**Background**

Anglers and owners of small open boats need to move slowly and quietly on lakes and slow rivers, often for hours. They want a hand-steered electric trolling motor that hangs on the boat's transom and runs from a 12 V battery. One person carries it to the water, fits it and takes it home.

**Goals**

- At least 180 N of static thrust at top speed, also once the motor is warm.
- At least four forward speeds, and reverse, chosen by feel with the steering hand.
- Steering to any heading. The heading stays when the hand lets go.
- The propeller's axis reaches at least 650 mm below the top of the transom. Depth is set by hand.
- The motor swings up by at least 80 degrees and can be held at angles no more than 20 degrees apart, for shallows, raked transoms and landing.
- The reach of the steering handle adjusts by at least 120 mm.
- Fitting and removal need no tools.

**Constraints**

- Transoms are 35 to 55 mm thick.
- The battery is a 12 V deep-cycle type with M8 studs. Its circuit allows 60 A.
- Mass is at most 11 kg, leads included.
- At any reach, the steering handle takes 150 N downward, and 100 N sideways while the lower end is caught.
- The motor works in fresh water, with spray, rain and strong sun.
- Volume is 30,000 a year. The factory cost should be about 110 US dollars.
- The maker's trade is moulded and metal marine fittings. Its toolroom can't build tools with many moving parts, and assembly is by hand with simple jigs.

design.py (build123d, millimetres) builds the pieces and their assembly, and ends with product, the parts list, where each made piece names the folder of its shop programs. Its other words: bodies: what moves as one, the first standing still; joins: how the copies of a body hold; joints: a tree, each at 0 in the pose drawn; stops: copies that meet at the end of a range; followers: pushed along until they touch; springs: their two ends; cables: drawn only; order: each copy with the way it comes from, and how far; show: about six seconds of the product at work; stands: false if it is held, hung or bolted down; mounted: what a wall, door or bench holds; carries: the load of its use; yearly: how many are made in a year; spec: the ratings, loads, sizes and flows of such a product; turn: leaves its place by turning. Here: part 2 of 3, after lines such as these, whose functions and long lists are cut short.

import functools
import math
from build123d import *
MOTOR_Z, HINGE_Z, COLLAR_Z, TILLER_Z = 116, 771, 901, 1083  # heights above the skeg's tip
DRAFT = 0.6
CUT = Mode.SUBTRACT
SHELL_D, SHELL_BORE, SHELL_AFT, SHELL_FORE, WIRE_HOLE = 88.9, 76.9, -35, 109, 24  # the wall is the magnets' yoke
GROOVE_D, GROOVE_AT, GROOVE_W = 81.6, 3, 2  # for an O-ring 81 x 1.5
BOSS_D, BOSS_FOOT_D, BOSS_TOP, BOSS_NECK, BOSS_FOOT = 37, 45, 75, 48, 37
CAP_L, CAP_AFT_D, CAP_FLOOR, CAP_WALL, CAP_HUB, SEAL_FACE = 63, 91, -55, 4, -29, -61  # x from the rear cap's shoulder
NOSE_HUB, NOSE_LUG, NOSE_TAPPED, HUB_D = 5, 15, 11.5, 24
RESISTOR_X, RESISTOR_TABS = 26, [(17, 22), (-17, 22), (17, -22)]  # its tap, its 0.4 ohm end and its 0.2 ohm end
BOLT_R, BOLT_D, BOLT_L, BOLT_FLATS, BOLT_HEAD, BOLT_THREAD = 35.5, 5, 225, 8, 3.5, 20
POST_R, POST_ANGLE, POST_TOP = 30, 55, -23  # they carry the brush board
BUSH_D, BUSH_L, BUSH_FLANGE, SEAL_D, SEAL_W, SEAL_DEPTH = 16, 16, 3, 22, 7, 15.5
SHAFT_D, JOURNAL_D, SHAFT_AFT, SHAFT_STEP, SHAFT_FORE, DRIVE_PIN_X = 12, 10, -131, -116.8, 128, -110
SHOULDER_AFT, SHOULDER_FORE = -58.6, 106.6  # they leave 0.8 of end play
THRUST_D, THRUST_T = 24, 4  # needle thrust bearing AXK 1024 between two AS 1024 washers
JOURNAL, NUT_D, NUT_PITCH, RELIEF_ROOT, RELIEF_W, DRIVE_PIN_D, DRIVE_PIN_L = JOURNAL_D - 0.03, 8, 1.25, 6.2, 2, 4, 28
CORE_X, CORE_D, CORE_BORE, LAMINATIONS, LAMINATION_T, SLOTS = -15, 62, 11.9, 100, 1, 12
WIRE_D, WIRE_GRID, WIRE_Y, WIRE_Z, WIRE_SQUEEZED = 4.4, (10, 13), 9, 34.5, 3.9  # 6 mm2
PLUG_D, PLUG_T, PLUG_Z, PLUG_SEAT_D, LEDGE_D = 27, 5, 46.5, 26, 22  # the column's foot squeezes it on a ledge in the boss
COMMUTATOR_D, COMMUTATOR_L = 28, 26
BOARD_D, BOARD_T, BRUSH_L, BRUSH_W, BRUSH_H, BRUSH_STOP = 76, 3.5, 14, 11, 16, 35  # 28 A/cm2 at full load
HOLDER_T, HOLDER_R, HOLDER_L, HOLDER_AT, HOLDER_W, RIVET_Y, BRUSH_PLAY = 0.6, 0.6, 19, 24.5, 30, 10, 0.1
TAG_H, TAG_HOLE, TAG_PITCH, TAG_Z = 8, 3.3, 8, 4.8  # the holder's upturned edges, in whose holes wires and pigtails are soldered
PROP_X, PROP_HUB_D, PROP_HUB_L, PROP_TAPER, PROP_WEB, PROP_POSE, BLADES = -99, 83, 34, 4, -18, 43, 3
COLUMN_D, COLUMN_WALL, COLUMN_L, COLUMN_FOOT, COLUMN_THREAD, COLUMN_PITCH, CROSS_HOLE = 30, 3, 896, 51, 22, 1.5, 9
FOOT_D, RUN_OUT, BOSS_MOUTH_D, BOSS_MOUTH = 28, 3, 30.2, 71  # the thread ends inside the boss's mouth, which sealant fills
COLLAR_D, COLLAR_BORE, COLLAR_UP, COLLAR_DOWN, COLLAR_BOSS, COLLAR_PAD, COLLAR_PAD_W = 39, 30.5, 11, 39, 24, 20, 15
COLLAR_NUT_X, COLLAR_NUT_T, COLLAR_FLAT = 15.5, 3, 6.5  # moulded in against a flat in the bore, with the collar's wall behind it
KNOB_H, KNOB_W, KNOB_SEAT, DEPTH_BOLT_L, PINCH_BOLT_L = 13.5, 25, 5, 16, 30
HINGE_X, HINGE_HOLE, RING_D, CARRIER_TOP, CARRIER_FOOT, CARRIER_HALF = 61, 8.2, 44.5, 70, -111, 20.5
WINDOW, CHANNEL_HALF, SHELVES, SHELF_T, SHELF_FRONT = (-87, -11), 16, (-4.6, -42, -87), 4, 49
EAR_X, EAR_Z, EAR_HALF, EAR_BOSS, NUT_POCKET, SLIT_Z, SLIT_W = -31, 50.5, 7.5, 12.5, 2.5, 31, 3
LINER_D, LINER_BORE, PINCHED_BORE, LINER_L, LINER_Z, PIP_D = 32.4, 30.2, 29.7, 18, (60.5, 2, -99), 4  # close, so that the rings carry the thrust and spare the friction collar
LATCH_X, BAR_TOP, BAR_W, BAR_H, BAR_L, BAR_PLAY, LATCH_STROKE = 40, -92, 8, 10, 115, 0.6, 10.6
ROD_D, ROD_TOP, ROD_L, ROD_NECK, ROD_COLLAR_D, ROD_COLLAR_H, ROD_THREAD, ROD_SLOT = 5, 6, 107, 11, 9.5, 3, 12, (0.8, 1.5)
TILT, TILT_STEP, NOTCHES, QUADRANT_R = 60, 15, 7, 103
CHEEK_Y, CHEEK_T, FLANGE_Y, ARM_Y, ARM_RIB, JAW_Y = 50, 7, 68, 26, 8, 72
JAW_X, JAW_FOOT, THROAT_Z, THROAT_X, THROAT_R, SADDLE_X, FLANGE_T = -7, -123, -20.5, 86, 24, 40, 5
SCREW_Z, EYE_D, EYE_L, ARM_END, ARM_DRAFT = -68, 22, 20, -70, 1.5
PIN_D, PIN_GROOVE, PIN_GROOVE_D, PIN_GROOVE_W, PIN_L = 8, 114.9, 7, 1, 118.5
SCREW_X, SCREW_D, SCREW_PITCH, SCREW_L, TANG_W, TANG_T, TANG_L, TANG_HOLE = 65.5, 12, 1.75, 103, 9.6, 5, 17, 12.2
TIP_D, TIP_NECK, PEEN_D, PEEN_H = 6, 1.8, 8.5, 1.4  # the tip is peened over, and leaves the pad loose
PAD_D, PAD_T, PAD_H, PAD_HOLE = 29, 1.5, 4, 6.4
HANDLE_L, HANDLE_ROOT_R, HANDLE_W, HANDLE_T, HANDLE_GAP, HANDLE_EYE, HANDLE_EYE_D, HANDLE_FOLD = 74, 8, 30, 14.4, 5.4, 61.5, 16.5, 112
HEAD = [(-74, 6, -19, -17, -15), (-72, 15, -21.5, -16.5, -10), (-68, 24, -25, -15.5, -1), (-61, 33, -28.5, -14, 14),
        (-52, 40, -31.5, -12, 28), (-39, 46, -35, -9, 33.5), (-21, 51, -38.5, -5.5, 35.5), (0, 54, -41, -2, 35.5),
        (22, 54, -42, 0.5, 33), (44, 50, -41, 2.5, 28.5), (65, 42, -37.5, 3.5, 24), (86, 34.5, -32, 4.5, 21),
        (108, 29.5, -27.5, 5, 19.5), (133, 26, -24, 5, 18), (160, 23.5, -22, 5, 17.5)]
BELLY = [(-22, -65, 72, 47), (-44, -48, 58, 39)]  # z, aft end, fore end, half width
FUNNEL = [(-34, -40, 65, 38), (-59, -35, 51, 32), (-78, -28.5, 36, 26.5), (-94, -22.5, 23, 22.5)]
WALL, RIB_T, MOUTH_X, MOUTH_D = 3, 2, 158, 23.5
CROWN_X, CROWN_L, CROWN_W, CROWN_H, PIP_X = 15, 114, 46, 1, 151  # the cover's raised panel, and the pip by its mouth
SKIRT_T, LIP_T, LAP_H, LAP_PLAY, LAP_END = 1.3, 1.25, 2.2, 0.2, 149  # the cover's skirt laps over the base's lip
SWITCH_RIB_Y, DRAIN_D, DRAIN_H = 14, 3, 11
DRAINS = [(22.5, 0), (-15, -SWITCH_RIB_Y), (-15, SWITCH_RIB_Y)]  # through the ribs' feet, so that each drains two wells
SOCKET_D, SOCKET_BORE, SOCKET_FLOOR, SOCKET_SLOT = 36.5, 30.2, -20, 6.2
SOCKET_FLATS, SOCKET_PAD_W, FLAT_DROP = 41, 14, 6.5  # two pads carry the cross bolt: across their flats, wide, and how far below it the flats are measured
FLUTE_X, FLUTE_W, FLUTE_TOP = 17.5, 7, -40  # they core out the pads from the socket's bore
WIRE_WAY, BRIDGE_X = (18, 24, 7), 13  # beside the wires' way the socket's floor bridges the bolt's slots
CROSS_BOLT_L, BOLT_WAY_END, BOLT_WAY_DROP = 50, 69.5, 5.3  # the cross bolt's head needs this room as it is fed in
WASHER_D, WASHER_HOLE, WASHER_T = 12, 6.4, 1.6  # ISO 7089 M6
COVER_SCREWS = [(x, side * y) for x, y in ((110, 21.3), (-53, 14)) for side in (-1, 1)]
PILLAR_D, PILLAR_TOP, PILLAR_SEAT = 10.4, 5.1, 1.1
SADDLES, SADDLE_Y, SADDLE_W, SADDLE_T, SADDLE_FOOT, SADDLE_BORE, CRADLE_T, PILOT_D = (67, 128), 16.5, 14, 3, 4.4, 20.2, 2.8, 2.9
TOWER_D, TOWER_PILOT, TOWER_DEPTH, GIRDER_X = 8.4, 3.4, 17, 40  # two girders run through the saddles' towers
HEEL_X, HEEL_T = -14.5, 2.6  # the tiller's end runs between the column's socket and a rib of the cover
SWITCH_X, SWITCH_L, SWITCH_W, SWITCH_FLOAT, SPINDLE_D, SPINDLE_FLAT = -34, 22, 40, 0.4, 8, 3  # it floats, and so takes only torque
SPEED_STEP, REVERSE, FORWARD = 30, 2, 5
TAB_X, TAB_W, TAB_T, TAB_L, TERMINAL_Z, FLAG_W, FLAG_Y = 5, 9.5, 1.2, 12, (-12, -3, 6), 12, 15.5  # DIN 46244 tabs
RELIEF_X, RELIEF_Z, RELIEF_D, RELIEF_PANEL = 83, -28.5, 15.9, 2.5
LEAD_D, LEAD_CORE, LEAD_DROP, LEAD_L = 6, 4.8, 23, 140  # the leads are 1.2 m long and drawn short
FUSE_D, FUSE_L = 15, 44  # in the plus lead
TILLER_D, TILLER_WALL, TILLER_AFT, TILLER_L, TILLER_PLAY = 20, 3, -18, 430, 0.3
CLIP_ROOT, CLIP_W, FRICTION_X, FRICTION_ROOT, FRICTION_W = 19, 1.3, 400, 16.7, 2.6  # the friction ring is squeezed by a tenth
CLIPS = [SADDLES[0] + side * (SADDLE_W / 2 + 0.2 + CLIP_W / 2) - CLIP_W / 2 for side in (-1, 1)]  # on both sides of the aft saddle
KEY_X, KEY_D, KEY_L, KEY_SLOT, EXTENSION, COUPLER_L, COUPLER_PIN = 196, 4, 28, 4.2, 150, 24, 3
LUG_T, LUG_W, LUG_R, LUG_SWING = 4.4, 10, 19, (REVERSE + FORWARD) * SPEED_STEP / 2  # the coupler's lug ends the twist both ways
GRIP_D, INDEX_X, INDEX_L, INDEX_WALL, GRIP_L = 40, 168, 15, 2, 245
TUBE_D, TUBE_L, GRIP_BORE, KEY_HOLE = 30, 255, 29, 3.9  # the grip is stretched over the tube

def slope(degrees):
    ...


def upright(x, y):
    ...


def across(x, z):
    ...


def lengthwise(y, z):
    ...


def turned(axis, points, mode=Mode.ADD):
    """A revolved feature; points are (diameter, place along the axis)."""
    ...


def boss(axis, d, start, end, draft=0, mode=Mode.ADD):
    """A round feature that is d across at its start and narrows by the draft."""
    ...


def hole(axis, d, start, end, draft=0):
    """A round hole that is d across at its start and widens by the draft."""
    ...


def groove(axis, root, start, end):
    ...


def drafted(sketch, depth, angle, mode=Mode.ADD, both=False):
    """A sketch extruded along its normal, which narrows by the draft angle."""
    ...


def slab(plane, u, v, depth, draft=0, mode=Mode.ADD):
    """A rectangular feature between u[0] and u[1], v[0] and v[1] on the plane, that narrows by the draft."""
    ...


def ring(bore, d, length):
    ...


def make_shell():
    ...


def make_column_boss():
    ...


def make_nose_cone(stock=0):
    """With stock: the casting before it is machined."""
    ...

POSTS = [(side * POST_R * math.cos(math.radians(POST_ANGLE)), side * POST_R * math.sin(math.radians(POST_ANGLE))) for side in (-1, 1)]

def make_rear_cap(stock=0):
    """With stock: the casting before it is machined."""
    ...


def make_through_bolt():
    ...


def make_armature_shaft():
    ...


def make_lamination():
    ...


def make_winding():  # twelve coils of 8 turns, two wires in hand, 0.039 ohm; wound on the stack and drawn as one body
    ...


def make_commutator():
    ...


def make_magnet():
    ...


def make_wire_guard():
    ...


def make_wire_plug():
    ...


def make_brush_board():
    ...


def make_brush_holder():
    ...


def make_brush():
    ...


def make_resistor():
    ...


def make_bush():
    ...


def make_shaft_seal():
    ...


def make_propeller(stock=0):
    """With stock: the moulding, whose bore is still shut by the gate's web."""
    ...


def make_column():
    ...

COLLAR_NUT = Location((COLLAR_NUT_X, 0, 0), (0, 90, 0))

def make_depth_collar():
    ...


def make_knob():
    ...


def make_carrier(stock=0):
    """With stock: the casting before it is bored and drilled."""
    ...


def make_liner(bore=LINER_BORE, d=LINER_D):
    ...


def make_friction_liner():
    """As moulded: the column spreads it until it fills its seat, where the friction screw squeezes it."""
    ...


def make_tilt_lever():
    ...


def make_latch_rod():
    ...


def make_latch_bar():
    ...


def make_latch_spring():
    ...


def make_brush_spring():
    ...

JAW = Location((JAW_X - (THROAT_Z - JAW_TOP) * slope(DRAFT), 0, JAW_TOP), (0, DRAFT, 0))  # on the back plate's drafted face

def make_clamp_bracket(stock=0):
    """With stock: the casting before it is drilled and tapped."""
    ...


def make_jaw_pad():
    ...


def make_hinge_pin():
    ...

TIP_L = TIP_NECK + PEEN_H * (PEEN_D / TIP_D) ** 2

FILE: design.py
def make_clamp_screw(peened=True):
    with BuildPart() as screw:
        boss(Axis.Z, SCREW_D, 0, SCREW_L)  # M12
        boss(Axis.Z, TIP_D, 0, -TIP_NECK if peened else -TIP_L)
        if peened:
            boss(Axis.Z, PEEN_D, -TIP_NECK, -TIP_NECK - PEEN_H)
        slab(Plane.XY.offset(SCREW_L), (-TANG_W / 2, TANG_W / 2), (-TANG_T / 2, TANG_T / 2), TANG_L)
        hole(across(0, SCREW_L + TANG_HOLE), 3.2, -TANG_T, TANG_T)
    return screw.part

def pad_face(lift, rim):
    """One face of the dished pad, out to the rim: lift 0 is the transom's side, PAD_T the screw's."""
    shift = lift * slope(19.5)
    points = [(0, PAD_H + lift), (6 + shift, PAD_H + lift), (11 + shift, lift), (rim, lift)]
    with BuildLine() as line:
        middle = (Vector(points[1]) + Vector(points[2])) / 2
        FilletPolyline(*points[:2], middle, radius=3 + lift)
        FilletPolyline(middle, *points[2:], radius=4.5 - lift)
    return line.edges()


def make_clamp_pad():
    with BuildPart() as pad:
        with BuildSketch(Plane.XZ):
            with BuildLine():
                add([*pad_face(0, PAD_D / 2), *pad_face(PAD_T, PAD_D / 2)])
                Line((0, PAD_H), (0, PAD_H + PAD_T))
                Line((PAD_D / 2, 0), (PAD_D / 2, PAD_T))
            make_face()
        revolve(axis=Axis.Z)
        hole(Axis.Z, PAD_HOLE, 0, 2 * PAD_H)
    return pad.part


def handle_hollow():
    """The handle's channel, which opens toward -z and the root."""
    with BuildPart() as hollow:
        slab(Plane.XY.offset(HANDLE_W), (-2 * HANDLE_ROOT_R, HANDLE_L - 3), (-HANDLE_GAP / 2 + 0.2, HANDLE_GAP / 2 - 0.2), -2 * HANDLE_W, -DRAFT)
        with BuildSketch(Plane.XZ):
            Polygon((8, 4.5), (HANDLE_L, HANDLE_W / 2 - 3), (HANDLE_L, 2 * HANDLE_W), (6, 2 * HANDLE_W), align=None)
        extrude(amount=HANDLE_T, both=True, mode=CUT)
    return hollow.part


def make_clamp_handle():
    with BuildPart() as handle:
        with BuildSketch(Plane.XZ) as outline:
            with BuildLine():
                ThreePointArc((-0.7, HANDLE_ROOT_R), (-HANDLE_ROOT_R, 0), (-0.7, -HANDLE_ROOT_R))
                FilletPolyline((-0.7, -HANDLE_ROOT_R), (HANDLE_L, -HANDLE_W / 2), (HANDLE_L, HANDLE_W / 2), (-0.7, HANDLE_ROOT_R), radius=6)
            make_face()
        extrude(amount=HANDLE_T / 2, both=True, taper=2)
        add(handle_hollow(), mode=CUT)
        for side in (-1, 1):
            hole(across(HANDLE_EYE, 0), HANDLE_EYE_D, 0, side * HANDLE_T / 2, 2)
        hole(Axis.Y, 3.1, -HANDLE_T, HANDLE_T)
    return handle.part


# ---------------------------------------------------------------- head and tiller

def head_rows(wall):
    """The head's rows and smooth ones halfway between them; with a wall, those of the room inside."""
    padded = [[2 * u - v for u, v in zip(*HEAD[:2])], *HEAD, [2 * u - v for u, v in zip(*HEAD[:-3:-1])]]
    halfway = [[(9 * (b + c) - a - d) / 16 for a, b, c, d in zip(*padded[k:k + 4])] for k in range(len(HEAD) - 1)]
    for x, half, bottom, seam, top in sorted([*map(list, HEAD), *halfway]):
        full = min(1, math.sqrt((x - HEAD[0][0]) / 28))  # the wall lies along x at the tail and across it further on
        inset = wall * (1.1 * full + 0.05)
        yield x + 1.15 * wall * (1 - full**2), half - inset, bottom + inset, seam, top - inset


@functools.cache
def head_half(side, wall=0):
    """The cover's (1) or the base's (-1) body, with a crease between flank and crown; with a wall, its room."""
    sections = []
    for x, half, bottom, seam, top in head_rows(wall):
        seam -= side * bool(wall)
        height, crown = (top - seam, 0.12) if side > 0 else (bottom - seam, 0.08)
        at = lambda y, z: (x, y * half, seam + z * height)
        flanks = [Edge.make_bezier(at(s, 0), at(0.96 * s, 0.55), at(0.75 * s, 1 - crown)) for s in (-1, 1)]
        sections.append(Wire([Edge.make_line(at(1, 0), at(-1, 0)), flanks[0], Edge.make_bezier(at(-0.75, 1 - crown), at(0, 1 + crown), at(0.75, 1 - crown)), flanks[1]]))
    with BuildPart() as body:
        add(Solid.make_loft(sections))
        end = Plane((MOUTH_X - wall, 0, HEAD[-1][3]), z_dir=(1, 0, side * slope(1)))
        split(bisect_by=end, keep=Keep.BOTTOM)
    return body.part


def head_lap(walls, low, high, end):
    """The head's outline as it lies inside the first wall, less that inside a second, between two heights above the seam."""
    rows = list(head_rows(0))
    with BuildPart() as lap:
        with BuildSketch(Plane.XY.offset(-30)):
            for wall, mode in zip(walls, (Mode.ADD, CUT)):
                with BuildLine():
                    flanks = [Spline(*[(x, side * half) for x, half, *_ in head_rows(wall)]) for side in (-1, 1)]
                    for at in (0, 1):
                        Line(flanks[0] @ at, flanks[1] @ at)
                make_face(mode=mode)
        extrude(amount=60)
        with BuildSketch(Plane.XZ):
            with BuildLine():
                edges = [Spline(*[(x, seam + lift) for x, _, _, seam, _ in rows]) for lift in (low, high)]
                for at in (0, 1):
                    Line(edges[0] @ at, edges[1] @ at)
            make_face()
        extrude(amount=60, both=True, mode=Mode.INTERSECT)
        split(bisect_by=Plane.YZ.offset(end), keep=Keep.BOTTOM)
    return lap.part


def head_mouth(side):
    """Where the tiller leaves the cover (1) or the base (-1), in which it is a slot."""
    with BuildPart() as mouth:
        boss(Axis.X, MOUTH_D, MOUTH_X - 5, MOUTH_X + 5)
        if side < 0:
            slab(Plane.XY, (MOUTH_X - 5, MOUTH_X + 5), (-MOUTH_D / 2, MOUTH_D / 2), 13, -1)
    return mouth.part


def oval_stack(rows, wall):
    with BuildPart() as stack:
        for k, (z, aft, fore, half) in enumerate(rows):
            lift = wall * (k == len(rows) - 1)
            with BuildSketch(Plane(((aft + fore) / 2, 0, z + lift), (1, 0, 0))):
                Ellipse((fore - aft) / 2 - 1.2 * wall + 0.55 * lift, half - 1.1 * wall + 0.3 * lift - 0.01)
        loft()
        if not wall:
            fillet(stack.faces().sort_by(Axis.Z)[0].edges(), 3)
    return stack.part

def head_base_parts(bored=True):
    """The base's outer body, its room less all that stands in it, and what is cored or bored from outside."""
    low, switch, floor, bolt = FUNNEL[-1][0] - 1, SWITCH_W / 2 + SWITCH_FLOAT, SOCKET_FLOOR + WALL, SOCKET_FLOOR - CROSS_HOLE
    with BuildPart() as body:
        add([head_half(-1), oval_stack(BELLY, 0), oval_stack(FUNNEL, 0)])
        add(head_lap((SKIRT_T + LAP_PLAY, SKIRT_T + LAP_PLAY + LIP_T), -1, LAP_H, LAP_END))
        for x, y in COVER_SCREWS[2:]:  # the rear screws' pillars rise past the seam
            boss(upright(x, y), PILLAR_D, PILLAR_TOP, -14, -DRAFT)
    with BuildPart() as ribs:
        for y in (-SWITCH_RIB_Y, SWITCH_RIB_Y):  # switch cradle
            slab(Plane.XY.offset(-13), (SWITCH_X - 18, -10), (y - RIB_T / 2 + 0.2, y + RIB_T / 2 - 0.2), low + 13, -DRAFT)
        for side in (-1, 1):
            slab(Plane.XY.offset(-10), (SWITCH_X - 7, SWITCH_X - 7 + RIB_T), (side * SWITCH_RIB_Y, side * 50), -40, -DRAFT)
            slab(Plane.XY.offset(-8), (TILLER_AFT - 3.8, TILLER_AFT - 1), (side * 12.5, side * LUG_R), low + 8, -DRAFT)  # stops for the coupler's lug
            slab(Plane.YZ.rotated((-side * LUG_SWING, 0, 0)).offset(TILLER_AFT), (-LUG_W / 2, LUG_W / 2), (0, 2 * LUG_R), -LUG_T, mode=CUT)
        slab(Plane.XY.offset(-switch), (SWITCH_X - SWITCH_L / 2 - 0.1, SWITCH_X + SWITCH_L / 2 + 0.1), (-switch, switch), 20, -DRAFT, CUT)
        boss(Axis.Z, SOCKET_D, floor, low, -DRAFT)
        pad = SOCKET_FLATS / 2 - (floor - bolt + FLAT_DROP) * slope(DRAFT)
        slab(Plane.XY.offset(floor), (-pad, pad), (-SOCKET_PAD_W / 2, SOCKET_PAD_W / 2), low - floor, -DRAFT)  # pads for the cross bolt
        for side in (-1, 1):  # gussets from the socket to the funnel
            slab(Plane.XY.offset(-42), (-RIB_T / 2, RIB_T / 2), (side * 17, side * 45), low + 42, -DRAFT)
        slab(Plane.XY.offset(-42), (17, 60), (-RIB_T / 2, RIB_T / 2), low + 42, -DRAFT)
        slab(Plane.XY.offset(-6), (HEEL_X - HEEL_T / 2, HEEL_X + HEEL_T / 2), (-7.5, 7.5), floor + 5, -DRAFT)
        hole(Axis.X, SADDLE_BORE, HEEL_X - 3, HEEL_X + 3)
        for side in (-1, 1):  # the cross bolt's slots
            slab(Plane.XY.offset(bolt), (side * BRIDGE_X, side * (pad + 1)), (-SOCKET_SLOT / 2, SOCKET_SLOT / 2), -bolt, -DRAFT, CUT)
        hole(lengthwise(0, bolt), SOCKET_SLOT, -pad - 1, pad + 1)
        with BuildSketch(Plane.XY.offset(SOCKET_FLOOR - 1)) as wire_way:
            RectangleRounded(*WIRE_WAY)
        drafted(wire_way.sketch, WALL + 1, -DRAFT, CUT)
        for x in SADDLES:  # tiller cradles
            slab(Plane.XY, (x - CRADLE_T / 2, x + CRADLE_T / 2), (-SADDLE_Y, SADDLE_Y), -45, -DRAFT)
            hole(Axis.X, SADDLE_BORE, x - 3, x + 3)
        slab(Plane.XY, (MOUTH_X - 5.5 - CRADLE_T, MOUTH_X - 5.5), (-25, 25), -25, -DRAFT)  # the bearing ring's inner seat
        hole(Axis.X, MOUTH_D, MOUTH_X - 10, MOUTH_X)
        for y in (-SADDLE_Y, SADDLE_Y):
            slab(Plane.XY.offset(-0.5), (GIRDER_X, SADDLES[1]), (y - RIB_T / 2, y + RIB_T / 2), low, -DRAFT)
            turned(upright(SADDLES[0], y), [(0, 0), (TOWER_D, 0), (TOWER_D + 0.3, 4 - TOWER_DEPTH), (10, -TOWER_DEPTH), (10.6, -45), (0, -45)])
            boss(upright(SADDLES[1], y), TOWER_D, 0, -30, -DRAFT)
            for x in SADDLES:
                boss(upright(x, y), TOWER_PILOT, 0, -TOWER_DEPTH - 1, DRAFT, CUT)
        for x, y in COVER_SCREWS:
            boss(upright(x, y), PILLAR_D, PILLAR_TOP, -45, -DRAFT)
        boss(upright(RELIEF_X, 0), RELIEF_D + 9, RELIEF_Z + RELIEF_PANEL, -45, -1)
    with BuildPart() as room:
        add([head_half(-1, WALL), oval_stack(BELLY, WALL), oval_stack(FUNNEL, WALL)])
        add(ribs.part, mode=CUT)
        add(head_mouth(-1))
        slab(Plane.XY.offset(bolt - BOLT_WAY_DROP), (SADDLES[0] - 5, BOLT_WAY_END), (-LEAD_D - 0.2, LEAD_D + 0.2), -bolt, -DRAFT)  # the leads' and the cross bolt's way aft
    with BuildPart() as cored:
        boss(Axis.Z, SOCKET_BORE - 0.2 * (not bored), low, SOCKET_FLOOR, DRAFT * (not bored))  # on a drafted socket the head would rock
        slab(Plane.XY.offset(FLUTE_TOP), (-FLUTE_X, FLUTE_X), (-FLUTE_W / 2, FLUTE_W / 2), low - FLUTE_TOP, -DRAFT)
        for x, y in COVER_SCREWS:
            boss(upright(x, y), 7, PILLAR_SEAT, -50, -DRAFT)
            boss(upright(x, y), 3.8, PILLAR_TOP, PILLAR_SEAT, -DRAFT)
        for y in (-SADDLE_Y, SADDLE_Y):
            boss(upright(SADDLES[0], y), 5.5, -TOWER_DEPTH - 1, -50, -DRAFT)
        for x, y in DRAINS:
            boss(upright(x, y), DRAIN_D, low + DRAIN_H, low, -DRAFT)
        boss(upright(RELIEF_X, 0), RELIEF_D + 4, RELIEF_Z, -50, -1)
        boss(upright(RELIEF_X, 0), RELIEF_D, RELIEF_Z, RELIEF_Z + RELIEF_PANEL)
    return body.part, room.part, cored.part


def make_head_base():
    body, room, cored = head_base_parts()
    with BuildPart() as base:
        add(body)
        add(room, mode=CUT)
        add(cored, mode=CUT)
    return base.part


def head_cover_parts():
    """The cover's outer body, and its room less the bosses and ribs."""
    with BuildPart() as bosses:
        for x, y in COVER_SCREWS:
            boss(upright(x, y), 7, PILLAR_TOP, 45, -DRAFT)
            boss(upright(x, y), PILOT_D, PILLAR_TOP, PILLAR_TOP + (10 if x > 0 else 13), DRAFT, CUT)
        slab(Plane.XY.offset(SWITCH_W / 2 + SWITCH_FLOAT), (SWITCH_X - RIB_T / 2, SWITCH_X + RIB_T / 2), (-45, 45), 20, -DRAFT)  # holds the switch down
        slab(Plane.XY.offset(-3), (HEEL_X - RIB_T / 2, HEEL_X + RIB_T / 2), (-50, 50), 40, -DRAFT)  # the bearing for the tiller's end
        for side in (-1, 1):  # the wires pass beside it
            slab(Plane.XY.offset(12), (HEEL_X - 3, HEEL_X + 3), (side * 16, side * 55), -20, -DRAFT, CUT)
        hole(Axis.X, SADDLE_BORE, HEEL_X - 3, HEEL_X + 3)
        slab(Plane.XY, (HEEL_X - 3, HEEL_X + 3), (-SADDLE_BORE / 2, SADDLE_BORE / 2), -5, -DRAFT, CUT)
    with BuildPart() as room:
        add([head_half(1, WALL), head_lap((SKIRT_T,), -0.8, LAP_H + LAP_PLAY, LAP_END + 0.5)])
        add(bosses.part, mode=CUT)
        add(head_mouth(1))
    with BuildPart() as crown:
        with BuildSketch(Plane.XY.offset(HEAD[-1][4])):
            with Locations((CROWN_X, 0)):
                Ellipse(CROWN_L / 2, CROWN_W / 2)
        extrude(amount=30)
        add(Pos(0, 0, CROWN_H) * head_half(1), mode=Mode.INTERSECT)
    with BuildPart() as body:
        add([head_half(1), crown.part])
        slab(Plane.XY.offset(HEAD[-1][4] - 1), (PIP_X - 4, PIP_X + 4), (-1.5, 1.5), 2, 20)
    return body.part, room.part


def make_head_cover():
    body, room = head_cover_parts()
    with BuildPart() as cover:
        add(body)
        add(room, mode=CUT)
    return cover.part


def make_saddle_clamp():
    with BuildPart() as saddle:
        with BuildSketch():
            RectangleRounded(SADDLE_W, 2 * SADDLE_Y + 9, 3)
        extrude(amount=SADDLE_BORE, taper=DRAFT)
        with BuildSketch(Plane.YZ):
            Circle(SADDLE_BORE / 2 + SADDLE_T)
            Rectangle(4 * SADDLE_Y, 2 * SADDLE_FOOT)
            Circle(SADDLE_BORE / 2, mode=CUT)
        extrude(amount=SADDLE_W, both=True, mode=Mode.INTERSECT)
        for y in (-SADDLE_Y, SADDLE_Y):
            hole(upright(0, y), 4.4, 0, SADDLE_FOOT, DRAFT)
    return saddle.part


def make_bearing_ring():
    with BuildPart() as part:
        boss(Axis.Z, MOUTH_D + 2.5, -2, 0)
        boss(Axis.Z, MOUTH_D - 0.1, -2 - WALL, WALL)
        hole(Axis.Z, TILLER_D + TILLER_PLAY, WALL, -2 - WALL, DRAFT)
    return part.part


def d_section(play):
    with BuildSketch() as section:
        Circle(SPINDLE_D / 2 + play)
        split(bisect_by=Plane.YZ.offset(SPINDLE_FLAT + play), keep=Keep.BOTTOM)
    return section.sketch


def make_switch_coupler(drilled=True):
    with BuildPart() as coupler:
        boss(Axis.Z, TILLER_D, 0, -LUG_T, DRAFT)
        slab(Plane.XY.rotated((0, 0, 180 + LUG_SWING - REVERSE * SPEED_STEP)), (0, LUG_R), (-LUG_W / 2, LUG_W / 2), -LUG_T, DRAFT)
        boss(Axis.Z, TILLER_D - 2 * TILLER_WALL - 0.25, 0, COUPLER_L, DRAFT)
        drafted(Pos(0, 0, -LUG_T) * d_section(0.1), COUPLER_L + LUG_T, -DRAFT, CUT)  # the switch's 8 mm D spindle
        if drilled:
            hole(lengthwise(0, -TILLER_AFT), COUPLER_PIN, -TILLER_D, TILLER_D)
    return coupler.part


def make_tiller_shaft():
    with BuildPart() as shaft:
        boss(Axis.X, TILLER_D, TILLER_AFT, TILLER_AFT + TILLER_L)
        chamfer(shaft.edges().sort_by(Axis.X)[-1], 1)
        hole(Axis.X, TILLER_D - 2 * TILLER_WALL, TILLER_AFT, TILLER_AFT + TILLER_L)
        for x in CLIPS:
            groove(Axis.X, CLIP_ROOT, x, x + CLIP_W)  # DIN 471
        groove(Axis.X, FRICTION_ROOT, FRICTION_X - FRICTION_W / 2, FRICTION_X + FRICTION_W / 2)
        hole(Axis.Z, COUPLER_PIN, -TILLER_D, TILLER_D)
        with BuildSketch():
            with Locations((KEY_X + EXTENSION / 2, 0)):
                SlotCenterToCenter(EXTENSION, KEY_SLOT)
        extrude(amount=TILLER_D, both=True, mode=CUT)
    return shaft.part


def make_sliding_tube():
    with BuildPart() as tube:
        add(ring(TILLER_D + TILLER_PLAY, TUBE_D, TUBE_L))
        hole(lengthwise(0, KEY_X - INDEX_X - INDEX_WALL), KEY_HOLE, -TUBE_D, TUBE_D)
    return tube.part


def make_index_ring():
    with BuildPart() as part:
        boss(Axis.Z, GRIP_D, 0, INDEX_L, DRAFT)
        hole(Axis.Z, GRIP_D - 4, INDEX_WALL, INDEX_L, DRAFT)
        boss(Axis.Z, TUBE_D + 2.8, INDEX_WALL, INDEX_L - 3, DRAFT)
        hole(Axis.Z, TUBE_D, INDEX_WALL, INDEX_L, DRAFT)
        hole(Axis.Z, TILLER_D + 2 * TILLER_PLAY, 0, INDEX_WALL)
        for step in range(-REVERSE, FORWARD + 1):  # a tick for each speed; the long one is off
            end = Plane.XY.offset(INDEX_L).rotated((0, 0, step * SPEED_STEP - 105))
            slab(end, (GRIP_D / 2 - 0.7, GRIP_D / 2 + 1), (-0.8, 0.8), -7 if step else -12, 1, CUT)
    return part.part


def make_grip():
    with BuildPart() as grip:
        boss(Axis.Z, GRIP_D, 0, GRIP_L)
        fillet(grip.edges().sort_by(Axis.Z)[-1], 3)
        hole(Axis.Z, GRIP_BORE, 0, GRIP_L - 3)
    return grip.part


# ---------------------------------------------------------------- bought parts

def make_switch_case():
    with BuildPart() as case:
        Box(SWITCH_L, SWITCH_W, SWITCH_W)
        fillet(case.edges().filter_by(Axis.X), 3)
        with Locations(*[(TAB_X, 0, z) for z in TERMINAL_Z]):
            Box(TAB_W, SWITCH_W + 2 * TAB_L, TAB_T)
        hole(Axis.X, SPINDLE_D + 0.1, -6, SWITCH_L)
        hole(Axis.X, SPINDLE_D + 8.2, -6, 0.1)
    return case.part


def make_switch_spindle():
    with BuildPart() as spindle:
        boss(Axis.Z, SPINDLE_D + 8, -5.9, 0)
        extrude(d_section(0), SWITCH_L / 2 + 17)
    return spindle.part


def make_flag_receptacle():
    """It is pushed on a tab that stands along y, and its wire leaves along x."""
    with BuildPart() as flag:
        slab(Plane.XZ.offset(-1), (-FLAG_W / 2, FLAG_W / 2), (-1.8, 1.8), 1 - FLAG_Y)
        boss(lengthwise(FLAG_Y, 0), LEAD_CORE + 1.6, -FLAG_W / 2, FLAG_W / 2)
        hole(lengthwise(FLAG_Y, 0), LEAD_CORE, -FLAG_W / 2, FLAG_W / 2)
        slab(Plane.XZ, (-TAB_W / 2, TAB_W / 2), (0.05 - TAB_T / 2, TAB_T / 2 - 0.05), -TAB_L, mode=CUT)  # its curls spring on the tab
    return flag.part


def make_strain_relief():
    with BuildPart() as bush:
        turned(Axis.Z, [(0, -12), (RELIEF_D, -12), (RELIEF_D + 2, -10), (RELIEF_D + 2, 0), (RELIEF_D - 0.1, 0), (RELIEF_D - 0.1, RELIEF_PANEL),
                        (RELIEF_D + 1, RELIEF_PANEL), (RELIEF_D - 1.5, RELIEF_PANEL + 4), (0, RELIEF_PANEL + 4)])
        with BuildSketch():
            with GridLocations(LEAD_D, 0, 2, 1):
                Circle(LEAD_D / 2 - 0.15)  # it squeezes the leads
        extrude(amount=12, both=True, mode=CUT)
        slab(Plane.XY, (-RELIEF_D, RELIEF_D), (-0.6, 0.6), 12, mode=CUT)
    return bush.part


RING_TERMINAL_BARE_HOLE = 8.4  # hole in the palm
RING_TERMINAL_BARE_B = 12.5  # palm width
RING_TERMINAL_BARE_T = 2.0  # palm thickness
RING_TERMINAL_BARE_L = 27  # length overall
RING_TERMINAL_BARE_TUBE = 6.8  # tube diameter
RING_TERMINAL_BARE_INNER = 4.8  # tube bore
RING_TERMINAL_BARE_BARREL = 9  # tube length for the crimp


def make_ring_terminal_bare_lug():
    end = RING_TERMINAL_BARE_L - RING_TERMINAL_BARE_B / 2
    with BuildPart() as lug:
        with BuildSketch():
            Circle(RING_TERMINAL_BARE_B / 2)
            with Locations((RING_TERMINAL_BARE_B / 4, 0)):
                Rectangle(RING_TERMINAL_BARE_B / 2 + 0.2, RING_TERMINAL_BARE_B)
            Circle(RING_TERMINAL_BARE_HOLE / 2, mode=Mode.SUBTRACT)
        extrude(amount=RING_TERMINAL_BARE_T)
        with BuildSketch(Plane.YZ.offset(RING_TERMINAL_BARE_B / 2)):  # the flat palm opens into the tube
            with Locations((0, RING_TERMINAL_BARE_T / 2)):
                RectangleRounded(RING_TERMINAL_BARE_B, RING_TERMINAL_BARE_T, 0.2 * RING_TERMINAL_BARE_T)
        with BuildSketch(Plane.YZ.offset(end - RING_TERMINAL_BARE_BARREL)):
            with Locations((0, RING_TERMINAL_BARE_TUBE / 2)):
                RectangleRounded(RING_TERMINAL_BARE_TUBE, RING_TERMINAL_BARE_TUBE, RING_TERMINAL_BARE_TUBE / 2 - 0.02)  # as good as round
        loft()
        with BuildSketch(Plane.YZ.offset(end - RING_TERMINAL_BARE_BARREL)):
            with Locations((0, RING_TERMINAL_BARE_TUBE / 2)):
                Circle(RING_TERMINAL_BARE_TUBE / 2)
        extrude(amount=RING_TERMINAL_BARE_BARREL)
        with BuildSketch(Plane.YZ.offset(end)):
            with Locations((0, RING_TERMINAL_BARE_TUBE / 2)):
                Circle(RING_TERMINAL_BARE_INNER / 2)
        extrude(amount=-RING_TERMINAL_BARE_BARREL, mode=Mode.SUBTRACT)
        with Locations((end - RING_TERMINAL_BARE_BARREL + 1.3, 0, RING_TERMINAL_BARE_TUBE)):
            Cylinder(0.8, RING_TERMINAL_BARE_TUBE, mode=Mode.SUBTRACT)  # to see that the wire is home
    return lug.part


EXTERNAL_CIRCLIP_T = 1.2  # ring thickness
EXTERNAL_CIRCLIP_LUG = 4  # height of the lugs, across the ring
EXTERNAL_CIRCLIP_B = 2.6  # ring's width opposite the gap
EXTERNAL_CIRCLIP_HOLE = 2  # plier holes
EXTERNAL_CIRCLIP_WIDE = 4  # width of a lug, along the ring
EXTERNAL_CIRCLIP_GROOVE = 19  # groove diameter
EXTERNAL_CIRCLIP_GAP = 3.6  # gap between the lugs, fitted


def make_external_circlip_ring():
    inner = EXTERNAL_CIRCLIP_GROOVE / 2  # it sits on the groove's floor
    across = EXTERNAL_CIRCLIP_GAP / 2 + EXTERNAL_CIRCLIP_WIDE / 2  # from the middle to a plier hole
    with BuildPart() as ring:
        with BuildSketch() as flat:
            with Locations((0, 0.2 * EXTERNAL_CIRCLIP_B)):
                Circle(inner + 0.8 * EXTERNAL_CIRCLIP_B)  # off centre: the ring thins towards its lugs
            with Locations((-across, -0.6 * inner), (across, -0.6 * inner)):
                Rectangle(EXTERNAL_CIRCLIP_WIDE, inner + EXTERNAL_CIRCLIP_LUG, align=(Align.CENTER, Align.MAX))
            Circle(inner + EXTERNAL_CIRCLIP_LUG, mode=Mode.INTERSECT)
            Circle(inner, mode=Mode.SUBTRACT)
            Rectangle(EXTERNAL_CIRCLIP_GAP, inner + 2 * EXTERNAL_CIRCLIP_LUG, align=(Align.CENTER, Align.MAX), mode=Mode.SUBTRACT)
            fillet(flat.vertices(), 0.15 * EXTERNAL_CIRCLIP_B)
            down = math.sqrt((inner + EXTERNAL_CIRCLIP_LUG - EXTERNAL_CIRCLIP_HOLE) ** 2 - across**2)
            with Locations((-across, -down), (across, -down)):
                Circle(EXTERNAL_CIRCLIP_HOLE / 2, mode=Mode.SUBTRACT)  # for the pliers
        extrude(amount=EXTERNAL_CIRCLIP_T)
    return ring.part


SEMI_TUBULAR_RIVET_D = 3  # shank diameter
SEMI_TUBULAR_RIVET_L = 6  # length under the head
SEMI_TUBULAR_RIVET_HEAD = 5.5  # head diameter
SEMI_TUBULAR_RIVET_K = 0.9  # head height
SEMI_TUBULAR_RIVET_BORE = 2.1  # bore in the tip
SEMI_TUBULAR_RIVET_DEEP = 2.4  # depth of the bore


def make_semi_tubular_rivet_rivet():
    up, down = (Align.CENTER, Align.CENTER, Align.MIN), (Align.CENTER, Align.CENTER, Align.MAX)
    rise = 0.75 * SEMI_TUBULAR_RIVET_K  # the dome, above the head's straight rim
    dome = (SEMI_TUBULAR_RIVET_HEAD**2 / 4 + rise**2) / (2 * rise)
    with BuildPart() as rivet:
        Cylinder(SEMI_TUBULAR_RIVET_HEAD / 2, SEMI_TUBULAR_RIVET_K, align=up)
        with Locations((0, 0, SEMI_TUBULAR_RIVET_K - dome)):
            Sphere(dome, mode=Mode.INTERSECT)
        Cylinder(SEMI_TUBULAR_RIVET_D / 2, SEMI_TUBULAR_RIVET_L, align=down)
        chamfer(rivet.edges().group_by(Axis.Z)[0], 0.03 * SEMI_TUBULAR_RIVET_D)
        with Locations((0, 0, -SEMI_TUBULAR_RIVET_L)):
            Cylinder(SEMI_TUBULAR_RIVET_BORE / 2, 0.8 * SEMI_TUBULAR_RIVET_DEEP, align=up, mode=Mode.SUBTRACT)
        with Locations((0, 0, 0.8 * SEMI_TUBULAR_RIVET_DEEP - SEMI_TUBULAR_RIVET_L)):
            Cone(SEMI_TUBULAR_RIVET_BORE / 2, 0, 0.2 * SEMI_TUBULAR_RIVET_DEEP, align=up, mode=Mode.SUBTRACT)
    return rivet.part


CRIMP_X, CRIMP_Z = RING_TERMINAL_BARE_L - RING_TERMINAL_BARE_B / 2, RING_TERMINAL_BARE_TUBE / 2


def make_battery_lead():
    with BuildPart() as lead:
        with BuildLine(Plane.YZ) as path:
            FilletPolyline((0, RELIEF_PANEL + 3), (0, -LEAD_DROP), (LEAD_L, -LEAD_DROP), radius=10)
        with BuildSketch(Plane.XY.offset(RELIEF_PANEL + 3)):
            Circle(LEAD_D / 2)
        sweep(path=path.line)
        boss(across(0, -LEAD_DROP), LEAD_CORE, LEAD_L, LEAD_L + RING_TERMINAL_BARE_BARREL)
    return lead.part


def make_fuse_holder():
    with BuildPart() as holder:
        turned(Axis.Z, [(0, 0), (8, 0), (FUSE_D, 8), (FUSE_D, FUSE_L - 8), (8, FUSE_L), (0, FUSE_L)])
        boss(Axis.Z, LEAD_CORE, FUSE_L, FUSE_L + RING_TERMINAL_BARE_BARREL)
        hole(Axis.Z, LEAD_CORE, 0, RING_TERMINAL_BARE_BARREL)
    return holder.part


def make_hex_bolt(length):
    with BuildPart() as bolt:
        with BuildSketch():
            RegularPolygon(5, 6, major_radius=False)
        extrude(amount=4)
        boss(Axis.Z, 6, 0, -length)
    return bolt.part


def make_tapping_screw(d, length):
    with BuildPart() as screw:
        turned(Axis.Z, [(0, -length), (0.2 * d, -length), (d, 0.8 * d - length), (d, 0), (1.9 * d, 0), (1.9 * d, 0.48 * d), (1.25 * d, 0.83 * d), (0, 0.83 * d)])
        with Locations((0, 0, 0.83 * d)), PolarLocations(0, 2, angular_range=180):
            Box(d, 0.2 * d, d, mode=CUT)
    return screw.part


def make_locknut(d, flats, hexagon, height):
    with BuildPart() as nut:
        with BuildSketch():
            RegularPolygon(flats / 2, 6, major_radius=False)
        extrude(amount=hexagon)
        boss(Axis.Z, 0.94 * flats, hexagon, height, 20)
        hole(Axis.Z, d, 0, height)
    return nut.part

def make_thin_nut():
    with BuildPart() as nut:
        with BuildSketch():
            RegularPolygon(5, 6, major_radius=False)
        extrude(amount=COLLAR_NUT_T)
        hole(Axis.Z, 6, 0, COLLAR_NUT_T)
    return nut.part


def make_rivet(grip):
    with BuildPart() as rivet:
        turned(Axis.Z, [(0, 1.8), (3, 1.4), (5.25, 0), (3, 0), (3, -grip), (5.25, -grip), (3, -grip - 1.4), (0, -grip - 1.8)])
    return rivet.part


def make_pin(d, length):
    with BuildPart() as pin:
        boss(Axis.Z, d, 0, length)
        chamfer(pin.edges().filter_by(GeomType.CIRCLE), d / 10)
    return pin.part


def make_spring_pin(d, length):
    with BuildPart() as pin:
        add(ring(0.6 * d, d, length))
        slab(Plane.XY, (-0.06 * d, 0.06 * d), (-d, 0), length, mode=CUT)
    return pin.part


def make_clip(groove, d, t, mouth):
    with BuildPart() as clip:
        add(ring(groove, d, t))
        slab(Plane.XY, (-mouth / 2, mouth / 2), (-d, 0), t, mode=CUT)
    return clip.part


def make_o_ring(bore, cord):
    return Solid.make_torus((bore + cord) / 2, cord / 2)


# ---------------------------------------------------------------- assembly

FORE, AFT, FAR, NEAR = Rot(0, 90, 0), Rot(0, -90, 0), Rot(-90, 0, 0), Rot(90, 0, 0)  # where a piece's +z points
MOTOR, CARRIER, COLLAR, TOP = (Pos(0, 0, z) for z in (MOTOR_Z, HINGE_Z, COLLAR_Z, TILLER_Z))
BRACKET = CARRIER * Pos(HINGE_X, 0, 0) * Rot(0, -TILT, 0)
REAR, FRONT = MOTOR * Pos(SHELL_AFT, 0, 0), MOTOR * Pos(SHELL_FORE, 0, 0)
FIELD = MOTOR * Plane.YZ.offset(CORE_X + LAMINATIONS * LAMINATION_T / 2).location
BOARD = REAR * Plane.YZ.offset(POST_TOP).location
BRUSHES = [BOARD * Rot(0, 0, angle) * Pos(0, 0, BOARD_T) for angle in (0, 180)]
BRUSH_SEAT = Pos(COMMUTATOR_D / 2 + BRUSH_L, 0, BRUSH_H / 2) * FORE
ROTOR = MOTOR * Rot(PROP_POSE, 0, 0)
SCREWS = [BRACKET * Pos(SCREW_X, y, SCREW_Z) * FORE for y in (-CHEEK_Y, CHEEK_Y)]
HANDLES = [screw * Pos(0, 0, SCREW_L + TANG_HOLE) * Rot(0, HANDLE_FOLD - 90, 0) for screw in SCREWS]
DEPTH_KNOB = COLLAR * Pos(COLUMN_D / 2 + DEPTH_BOLT_L - KNOB_SEAT, 0, 0) * FORE
PINCH_KNOB = CARRIER * Pos(EAR_X, EAR_BOSS, EAR_Z) * FAR * Rot(0, 0, 90)
HEAD_SEAT, NUT_SEAT = (TOP * Pos(0, 0, SOCKET_FLOOR - CROSS_HOLE) * side * Pos(0, 0, SOCKET_FLATS / 2) for side in (FORE, AFT))
FLAGS = {(side, level): TOP * Pos(SWITCH_X + TAB_X, side * SWITCH_W / 2, z) * Rot(90 - 90 * side, 0, 0) for side in (-1, 1) for level, z in enumerate(TERMINAL_Z)}
LEADS = [TOP * Pos(RELIEF_X + side * LEAD_D / 2, 0, RELIEF_Z) * Rot(0, 0, -1.5 * side) for side in (-1, 1)]
LEAD_ENDS = [lead * Pos(0, LEAD_L + FUSE_L * (side > 0), -LEAD_DROP) * Rot(0, 0, -90) * Rot(side * 90, 0, 0) * Pos(-CRIMP_X, 0, -CRIMP_Z)
             for side, lead in zip((-1, 1), LEADS)]

if __name__ == "__main__":
    lamination, liner, knob = make_lamination(), make_liner(), make_knob()
    assembly = Compound(children=[
        BRACKET * make_clamp_bracket(),  # Clamp bracket-1
        BRACKET * JAW * make_jaw_pad(),  # Jaw pad-1
        BRACKET * Pos(0, -CHEEK_Y - CHEEK_T, 0) * FAR * make_hinge_pin(),  # Hinge pin-1
        BRACKET * Pos(0, PIN_GROOVE - CHEEK_Y - CHEEK_T, 0) * FAR * make_clip(PIN_GROOVE_D, 14, 0.9, 5.8),  # Hinge clip-1
        *[place * make_clamp_screw() for place in SCREWS],  # Clamp screw
        *[place * Pos(0, 0, -PAD_H - PAD_T) * make_clamp_pad() for place in SCREWS],  # Clamp pad
        *[place * make_clamp_handle() for place in HANDLES],  # Clamp handle
        *[place * Pos(0, -HANDLE_T / 2, 0) * NEAR * make_rivet(HANDLE_T) for place in HANDLES],  # Handle rivet
        CARRIER * make_carrier(),  # Carrier-1
        CARRIER * Pos(0, 0, LINER_Z[0]) * make_friction_liner(),  # Friction liner-1
        *[CARRIER * Pos(0, 0, z) * liner for z in LINER_Z[1:]],  # Liner
        CARRIER * Pos(HINGE_X, 0, 0) * make_tilt_lever(),  # Tilt lever-1
        CARRIER * Pos(LATCH_X, 0, ROD_TOP) * make_latch_rod(),  # Latch rod-1
        CARRIER * Pos(LATCH_X, 0, SHELVES[1]) * make_latch_spring(),  # Latch spring-1
        CARRIER * Pos(LATCH_X, 0, BAR_TOP) * make_latch_bar(),  # Latch bar-1
        *[place * knob for place in (DEPTH_KNOB, PINCH_KNOB)],  # Knob
        DEPTH_KNOB * Pos(0, 0, KNOB_SEAT) * make_hex_bolt(DEPTH_BOLT_L),  # Depth screw-1
        PINCH_KNOB * Pos(0, 0, KNOB_SEAT) * make_hex_bolt(PINCH_BOLT_L),  # Friction screw-1
        CARRIER * Pos(EAR_X, NUT_POCKET - EAR_HALF, EAR_Z) * NEAR * make_locknut(6, 10, 5.2, 7),  # Locknut-1
        COLLAR * make_depth_collar(),  # Depth collar-1
        COLLAR * COLLAR_NUT * make_thin_nut(),  # Collar nut-1
        MOTOR * Pos(0, 0, COLUMN_FOOT) * make_column(),  # Column-1
        MOTOR * make_shell(),  # Shell-1
        MOTOR * make_column_boss(),  # Column boss-1
        FRONT * make_nose_cone(),  # Nose cone-1
        REAR * make_rear_cap(),  # Rear cap-1
        *[place * Pos(way * (GROOVE_AT + GROOVE_W / 2), 0, 0) * FORE * make_o_ring(81, 1.5) for place, way in ((REAR, 1), (FRONT, -1))],  # Housing seal
        *[REAR * Pos(CAP_FLOOR - 1, 0, z) * AFT * make_through_bolt() for z in (-BOLT_R, BOLT_R)],  # Through bolt
        *[REAR * Pos(CAP_FLOOR, 0, z) * AFT * ring(BOLT_D, 10, 1) for z in (-BOLT_R, BOLT_R)],  # Bolt seal
        *[place * make_bush() for place in (REAR * Pos(CAP_HUB, 0, 0) * FORE, FRONT * Pos(NOSE_HUB, 0, 0) * AFT)],  # Bush
        *[REAR * Pos(SEAL_FACE + SEAL_DEPTH - k * SEAL_W, 0, 0) * AFT * make_shaft_seal() for k in (0, 1)],  # Shaft seal
        *[FIELD * Rot(0, 0, angle) * make_magnet() for angle in (0, 180)],  # Magnet
        *[FIELD * Rot(0, 0, angle) * make_wire_guard() for angle in (90, 270)],  # Wire guard
        MOTOR * Pos(0, 0, PLUG_Z) * make_wire_plug(),  # Wire plug-1
        FRONT * make_resistor(),  # Speed resistor-1
        BOARD * make_brush_board(),  # Brush board-1
        *[BOARD * Pos(x, y, BOARD_T) * make_tapping_screw(4.2, 13) for x, y in POSTS],  # Board screw
        *[place * Pos(HOLDER_AT, 0, 0) * make_brush_holder() for place in BRUSHES],  # Brush holder
        *[place * Pos(HOLDER_AT, y, -BOARD_T) * Rot(180, 0, 0) * make_semi_tubular_rivet_rivet() for place in BRUSHES for y in (-RIVET_Y, RIVET_Y)],  # Holder rivet
        *[place * Pos(0, 0, BRUSH_PLAY) * make_brush() for place in BRUSHES],  # Brush
        *[place * BRUSH_SEAT * make_brush_spring() for place in BRUSHES],  # Brush spring
        ROTOR * make_armature_shaft(),  # Armature shaft-1
        *[ROTOR * Pos(CORE_X + k * LAMINATION_T, 0, 0) * FORE * lamination for k in range(LAMINATIONS)],  # Lamination
        ROTOR * Pos(CORE_X, 0, 0) * FORE * make_winding(),  # Winding-1
        ROTOR * Pos(SHOULDER_AFT, 0, 0) * FORE * make_commutator(),  # Commutator-1
        ROTOR * Pos(SHOULDER_AFT, 0, 0) * AFT * ring(10.5, 20, 2),  # Thrust washer-1
        ROTOR * Pos(SHOULDER_FORE, 0, 0) * FORE * ring(JOURNAL_D, THRUST_D, THRUST_T),  # Thrust bearing-1
        ROTOR * Pos(DRIVE_PIN_X, 0, -DRIVE_PIN_L / 2) * make_pin(DRIVE_PIN_D, DRIVE_PIN_L),  # Drive pin-1
        ROTOR * Pos(PROP_X, 0, 0) * make_propeller(),  # Propeller-1
        ROTOR * Pos(PROP_X + PROP_WEB, 0, 0) * AFT * ring(8.4, 16, 1.6),  # Propeller washer-1
        ROTOR * Pos(PROP_X + PROP_WEB - 1.6, 0, 0) * AFT * make_locknut(8, 13, 6.8, 9.2),  # Propeller nut-1
        TOP * make_head_base(),  # Head base-1
        TOP * make_head_cover(),  # Head cover-1
        NUT_SEAT * ring(WASHER_HOLE, WASHER_D, WASHER_T),  # Cross bolt washer-1
        HEAD_SEAT * Rot(0, 0, 90) * make_hex_bolt(CROSS_BOLT_L),  # Cross bolt-1
        NUT_SEAT * Pos(0, 0, WASHER_T) * make_locknut(6, 10, 5.2, 7),  # Locknut-2
        *[TOP * Pos(x, y, PILLAR_SEAT) * Rot(180, 0, 0) * make_tapping_screw(3.5, 13) for x, y in COVER_SCREWS],  # Head screw
        *[TOP * Pos(x, y, SADDLE_FOOT) * make_tapping_screw(4.2, 19) for x in SADDLES for y in (-SADDLE_Y, SADDLE_Y)],  # Saddle screw
        *[TOP * Pos(x, 0, 0) * make_saddle_clamp() for x in SADDLES],  # Saddle clamp
        TOP * Pos(MOUTH_X - WALL - 0.3, 0, 0) * FORE * make_bearing_ring(),  # Bearing ring-1
        TOP * Pos(SWITCH_X, 0, 0) * make_switch_case(),  # Speed switch-1
        TOP * Pos(SWITCH_X, 0, 0) * FORE * make_switch_spindle(),  # Switch spindle-1
        *[place * make_flag_receptacle() for place in FLAGS.values()],  # Flag receptacle
        TOP * Pos(RELIEF_X, 0, RELIEF_Z) * make_strain_relief(),  # Strain relief-1
        *[place * make_battery_lead() for place in LEADS],  # Battery lead
        LEADS[1] * Pos(0, LEAD_L, -LEAD_DROP) * FAR * make_fuse_holder(),  # Fuse holder-1
        *[place * make_ring_terminal_bare_lug() for place in LEAD_ENDS],  # Ring terminal
        TOP * make_tiller_shaft(),  # Tiller shaft-1
        TOP * Pos(TILLER_AFT, 0, 0) * FORE * make_switch_coupler(),  # Switch coupler-1
        TOP * Pos(0, 0, -10) * make_spring_pin(COUPLER_PIN, 20),  # Coupler pin-1
        *[TOP * Pos(x + 0.05, 0, 0) * FORE * make_external_circlip_ring() for x in CLIPS],  # Tiller circlip
        TOP * Pos(FRICTION_X, 0, 0) * FORE * make_o_ring(16.5, 2),  # Friction ring-1
        TOP * Pos(INDEX_X + INDEX_WALL, 0, 0) * FORE * make_sliding_tube(),  # Sliding tube-1
        TOP * Pos(KEY_X, 0, -KEY_L / 2) * make_pin(KEY_D, KEY_L),  # Key pin-1
        TOP * Pos(INDEX_X, 0, 0) * FORE * make_index_ring(),  # Index ring-1
        TOP * Pos(INDEX_X + INDEX_L, 0, 0) * FORE * make_grip(),  # Grip-1
    ])


def made(name, material, finish, **more):
    return {name: {"folder": name.lower().replace(" ", "_"), "material": material, "finish": finish, **more}}


def bought(name, what, material=None, finish=None, **more):
    return {name: {key: value for key, value in dict(bought=what, material=material, finish=finish, **more).items() if value}}


def thread(male, d, pitch, start, end):
    return {"male": male, "d": d, "pitch": pitch, "from": start, "to": end}


def copies(name, count, first=1):
    return [f"{name}-{k}" for k in range(first, first + count)]


def at(place, *point):
    return list((place * Pos(*point)).position)


def way(place, *direction):
    return list(Vector(at(place, *direction)) - place.position)


def joint(name, kind, on, moves, place, axis, limits=None, **more):
    return {"name": name, "type": kind, "on": on, "moves": moves, "at": at(place), "axis": way(place, *axis), **({"range": limits} if limits else {}), **more}


def put(names, source=None, travel=40, **more):
    names = [names] if isinstance(names, str) else names
    return {"put": names, **({"from": source, "travel": travel} if source else {}), **more}


def cable(d, colour, *stations):
    return {"d": d, "finish": f"{colour} plastic", "through": [["column", point, heading] for point, heading in stations]}


XP, XN, YP, YN, UP, DOWN = [1, 0, 0], [-1, 0, 0], [0, 1, 0], [0, -1, 0], [0, 0, 1], [0, 0, -1]
BLACK, MATT, STAINLESS = "#141414 plastic", "#202020 paint", "stainless steel"
# Yellow is the resistor's tap and blue its 0.4 ohm end; its 0.2 ohm end and red go to the plus brush. The five forward steps:
# plus to blue (0.6 ohm); plus to blue, yellow linked to red (0.4); plus to yellow (0.2); plus to yellow, blue linked to red (0.13); plus to red.
# They give about 40, 55, 85, 105 and 200 N at 11, 15, 22, 27 and 49 A.
SWITCH = "rotary speed switch, 5 forward, off, 2 reverse, with detents and 9.5 mm tabs, 12 V 60 A"
COLLAR_GAP = COLLAR_Z - COLLAR_DOWN - HINGE_Z - CARRIER_TOP  # above the carrier
COLLAR_RISE, COLUMN_RISE = TILLER_Z + FUNNEL[-1][0] - COLLAR_Z - COLLAR_UP, HINGE_Z + CARRIER_FOOT - MOTOR_Z - BOSS_TOP
SCREW_IN, SCREW_OUT = way(BRACKET, -1, 0, 0), way(BRACKET, 1, 0, 0)


def terminal(side, level):
    return at(FLAGS[side, level], FLAG_W / 2 - 1, FLAG_Y, 0)


def tag(brush, end, side):
    return at(brush, HOLDER_AT + end * TAG_PITCH / 2, side * HOLDER_W / 2, TAG_Z)


def supply_wire(side, lead):
    """A battery lead's way inside the head."""
    return cable(LEAD_D, "black", (at(lead, 0, 0, RELIEF_PANEL + 3), UP), (at(TOP, SADDLES[0], side * LEAD_D / 2, -15.5), XN), (at(TOP, GIRDER_X - 9, side * SADDLE_Y, -15), [-1, side, 0]),
                 (at(TOP, 5, side * 35, -14), XN), (terminal(side, 0), XN))


def motor_wire(colour, side, level, *lower):
    x, y = (level - 1.5) * WIRE_GRID[0], side * WIRE_GRID[1] / 2
    return cable(WIRE_D, colour, (terminal(side, level), XP), (at(TOP, x - 2, side * 27, TERMINAL_Z[level]), [0.5, -side, -0.3]),
                 (at(TOP, x, side * 13, -9), [0, -side, -1]), (at(TOP, x, y, SOCKET_FLOOR - 3), DOWN), (at(CARRIER, x, y, 0), DOWN), (at(MOTOR, x, y, PLUG_Z), DOWN), *lower)


def brush_wire(side, colour, brush):
    return motor_wire(colour, side, 1, *[(at(MOTOR, x, side * WIRE_Y, WIRE_Z), XN) for x in (-17, -26)], (at(MOTOR, -39, side * 23, 25), [-1, side, -1.2]),
                      (tag(brush, 1, side), DOWN))


def resistor_wire(side, colour, tab):
    return motor_wire(colour, side, 2, *[(at(MOTOR, x, side * WIRE_Y, WIRE_Z), XP) for x in (17, 98)], (at(FRONT, RESISTOR_X - 6, *tab), XP))


product = {
    "name": "Transom-mount trolling motor, 12 V, 200 N",
    "yearly": 30000,
    "pieces": {
        **made("Clamp bracket", "aluminium A380", MATT,
               threads=[thread(False, SCREW_D, SCREW_PITCH, [THROAT_X, y, SCREW_Z], [THROAT_X + EYE_L, y, SCREW_Z]) for y in (-CHEEK_Y, CHEEK_Y)]),
        **made("Jaw pad", "TPU", "#66676a plastic"),
        **made("Hinge pin", "stainless steel 304", STAINLESS),

        **made("Clamp screw", "cold-heading steel C10C", "zinc steel", set=True, threads=[thread(True, SCREW_D, SCREW_PITCH, [0, 0, 0], [0, 0, SCREW_L])]),
        **made("Clamp pad", "steel DC01", "zinc steel"),
        **made("Clamp handle", "PA6-GF30", BLACK),
        **made("Carrier", "aluminium A380", MATT),
        **made("Liner", "acetal (POM)", BLACK, flexible=True),
        **made("Friction liner", "acetal (POM)", BLACK, flexible=True),
        **made("Tilt lever", "PA6-GF30", BLACK),
        **made("Latch rod", "stainless steel 304", STAINLESS, threads=[thread(True, ROD_D, 0.8, [0, 0, -ROD_L], [0, 0, ROD_THREAD - ROD_L])]),
        **made("Latch spring", "stainless steel 304", STAINLESS),
        **made("Latch bar", "stainless steel 304", STAINLESS, threads=[thread(False, ROD_D, 0.8, [0, 0, 0], [0, 0, -BAR_H])]),
        **made("Knob", "PA6-GF30", BLACK),
        **made("Depth collar", "PA6-GF30", BLACK),
        **made("Column", "aluminium 6061-T6", "#080808 anodised", threads=[thread(True, COLUMN_D, COLUMN_PITCH, [0, 0, RUN_OUT], [0, 0, COLUMN_THREAD])]),
        **made("Shell", "mild steel S235", MATT),
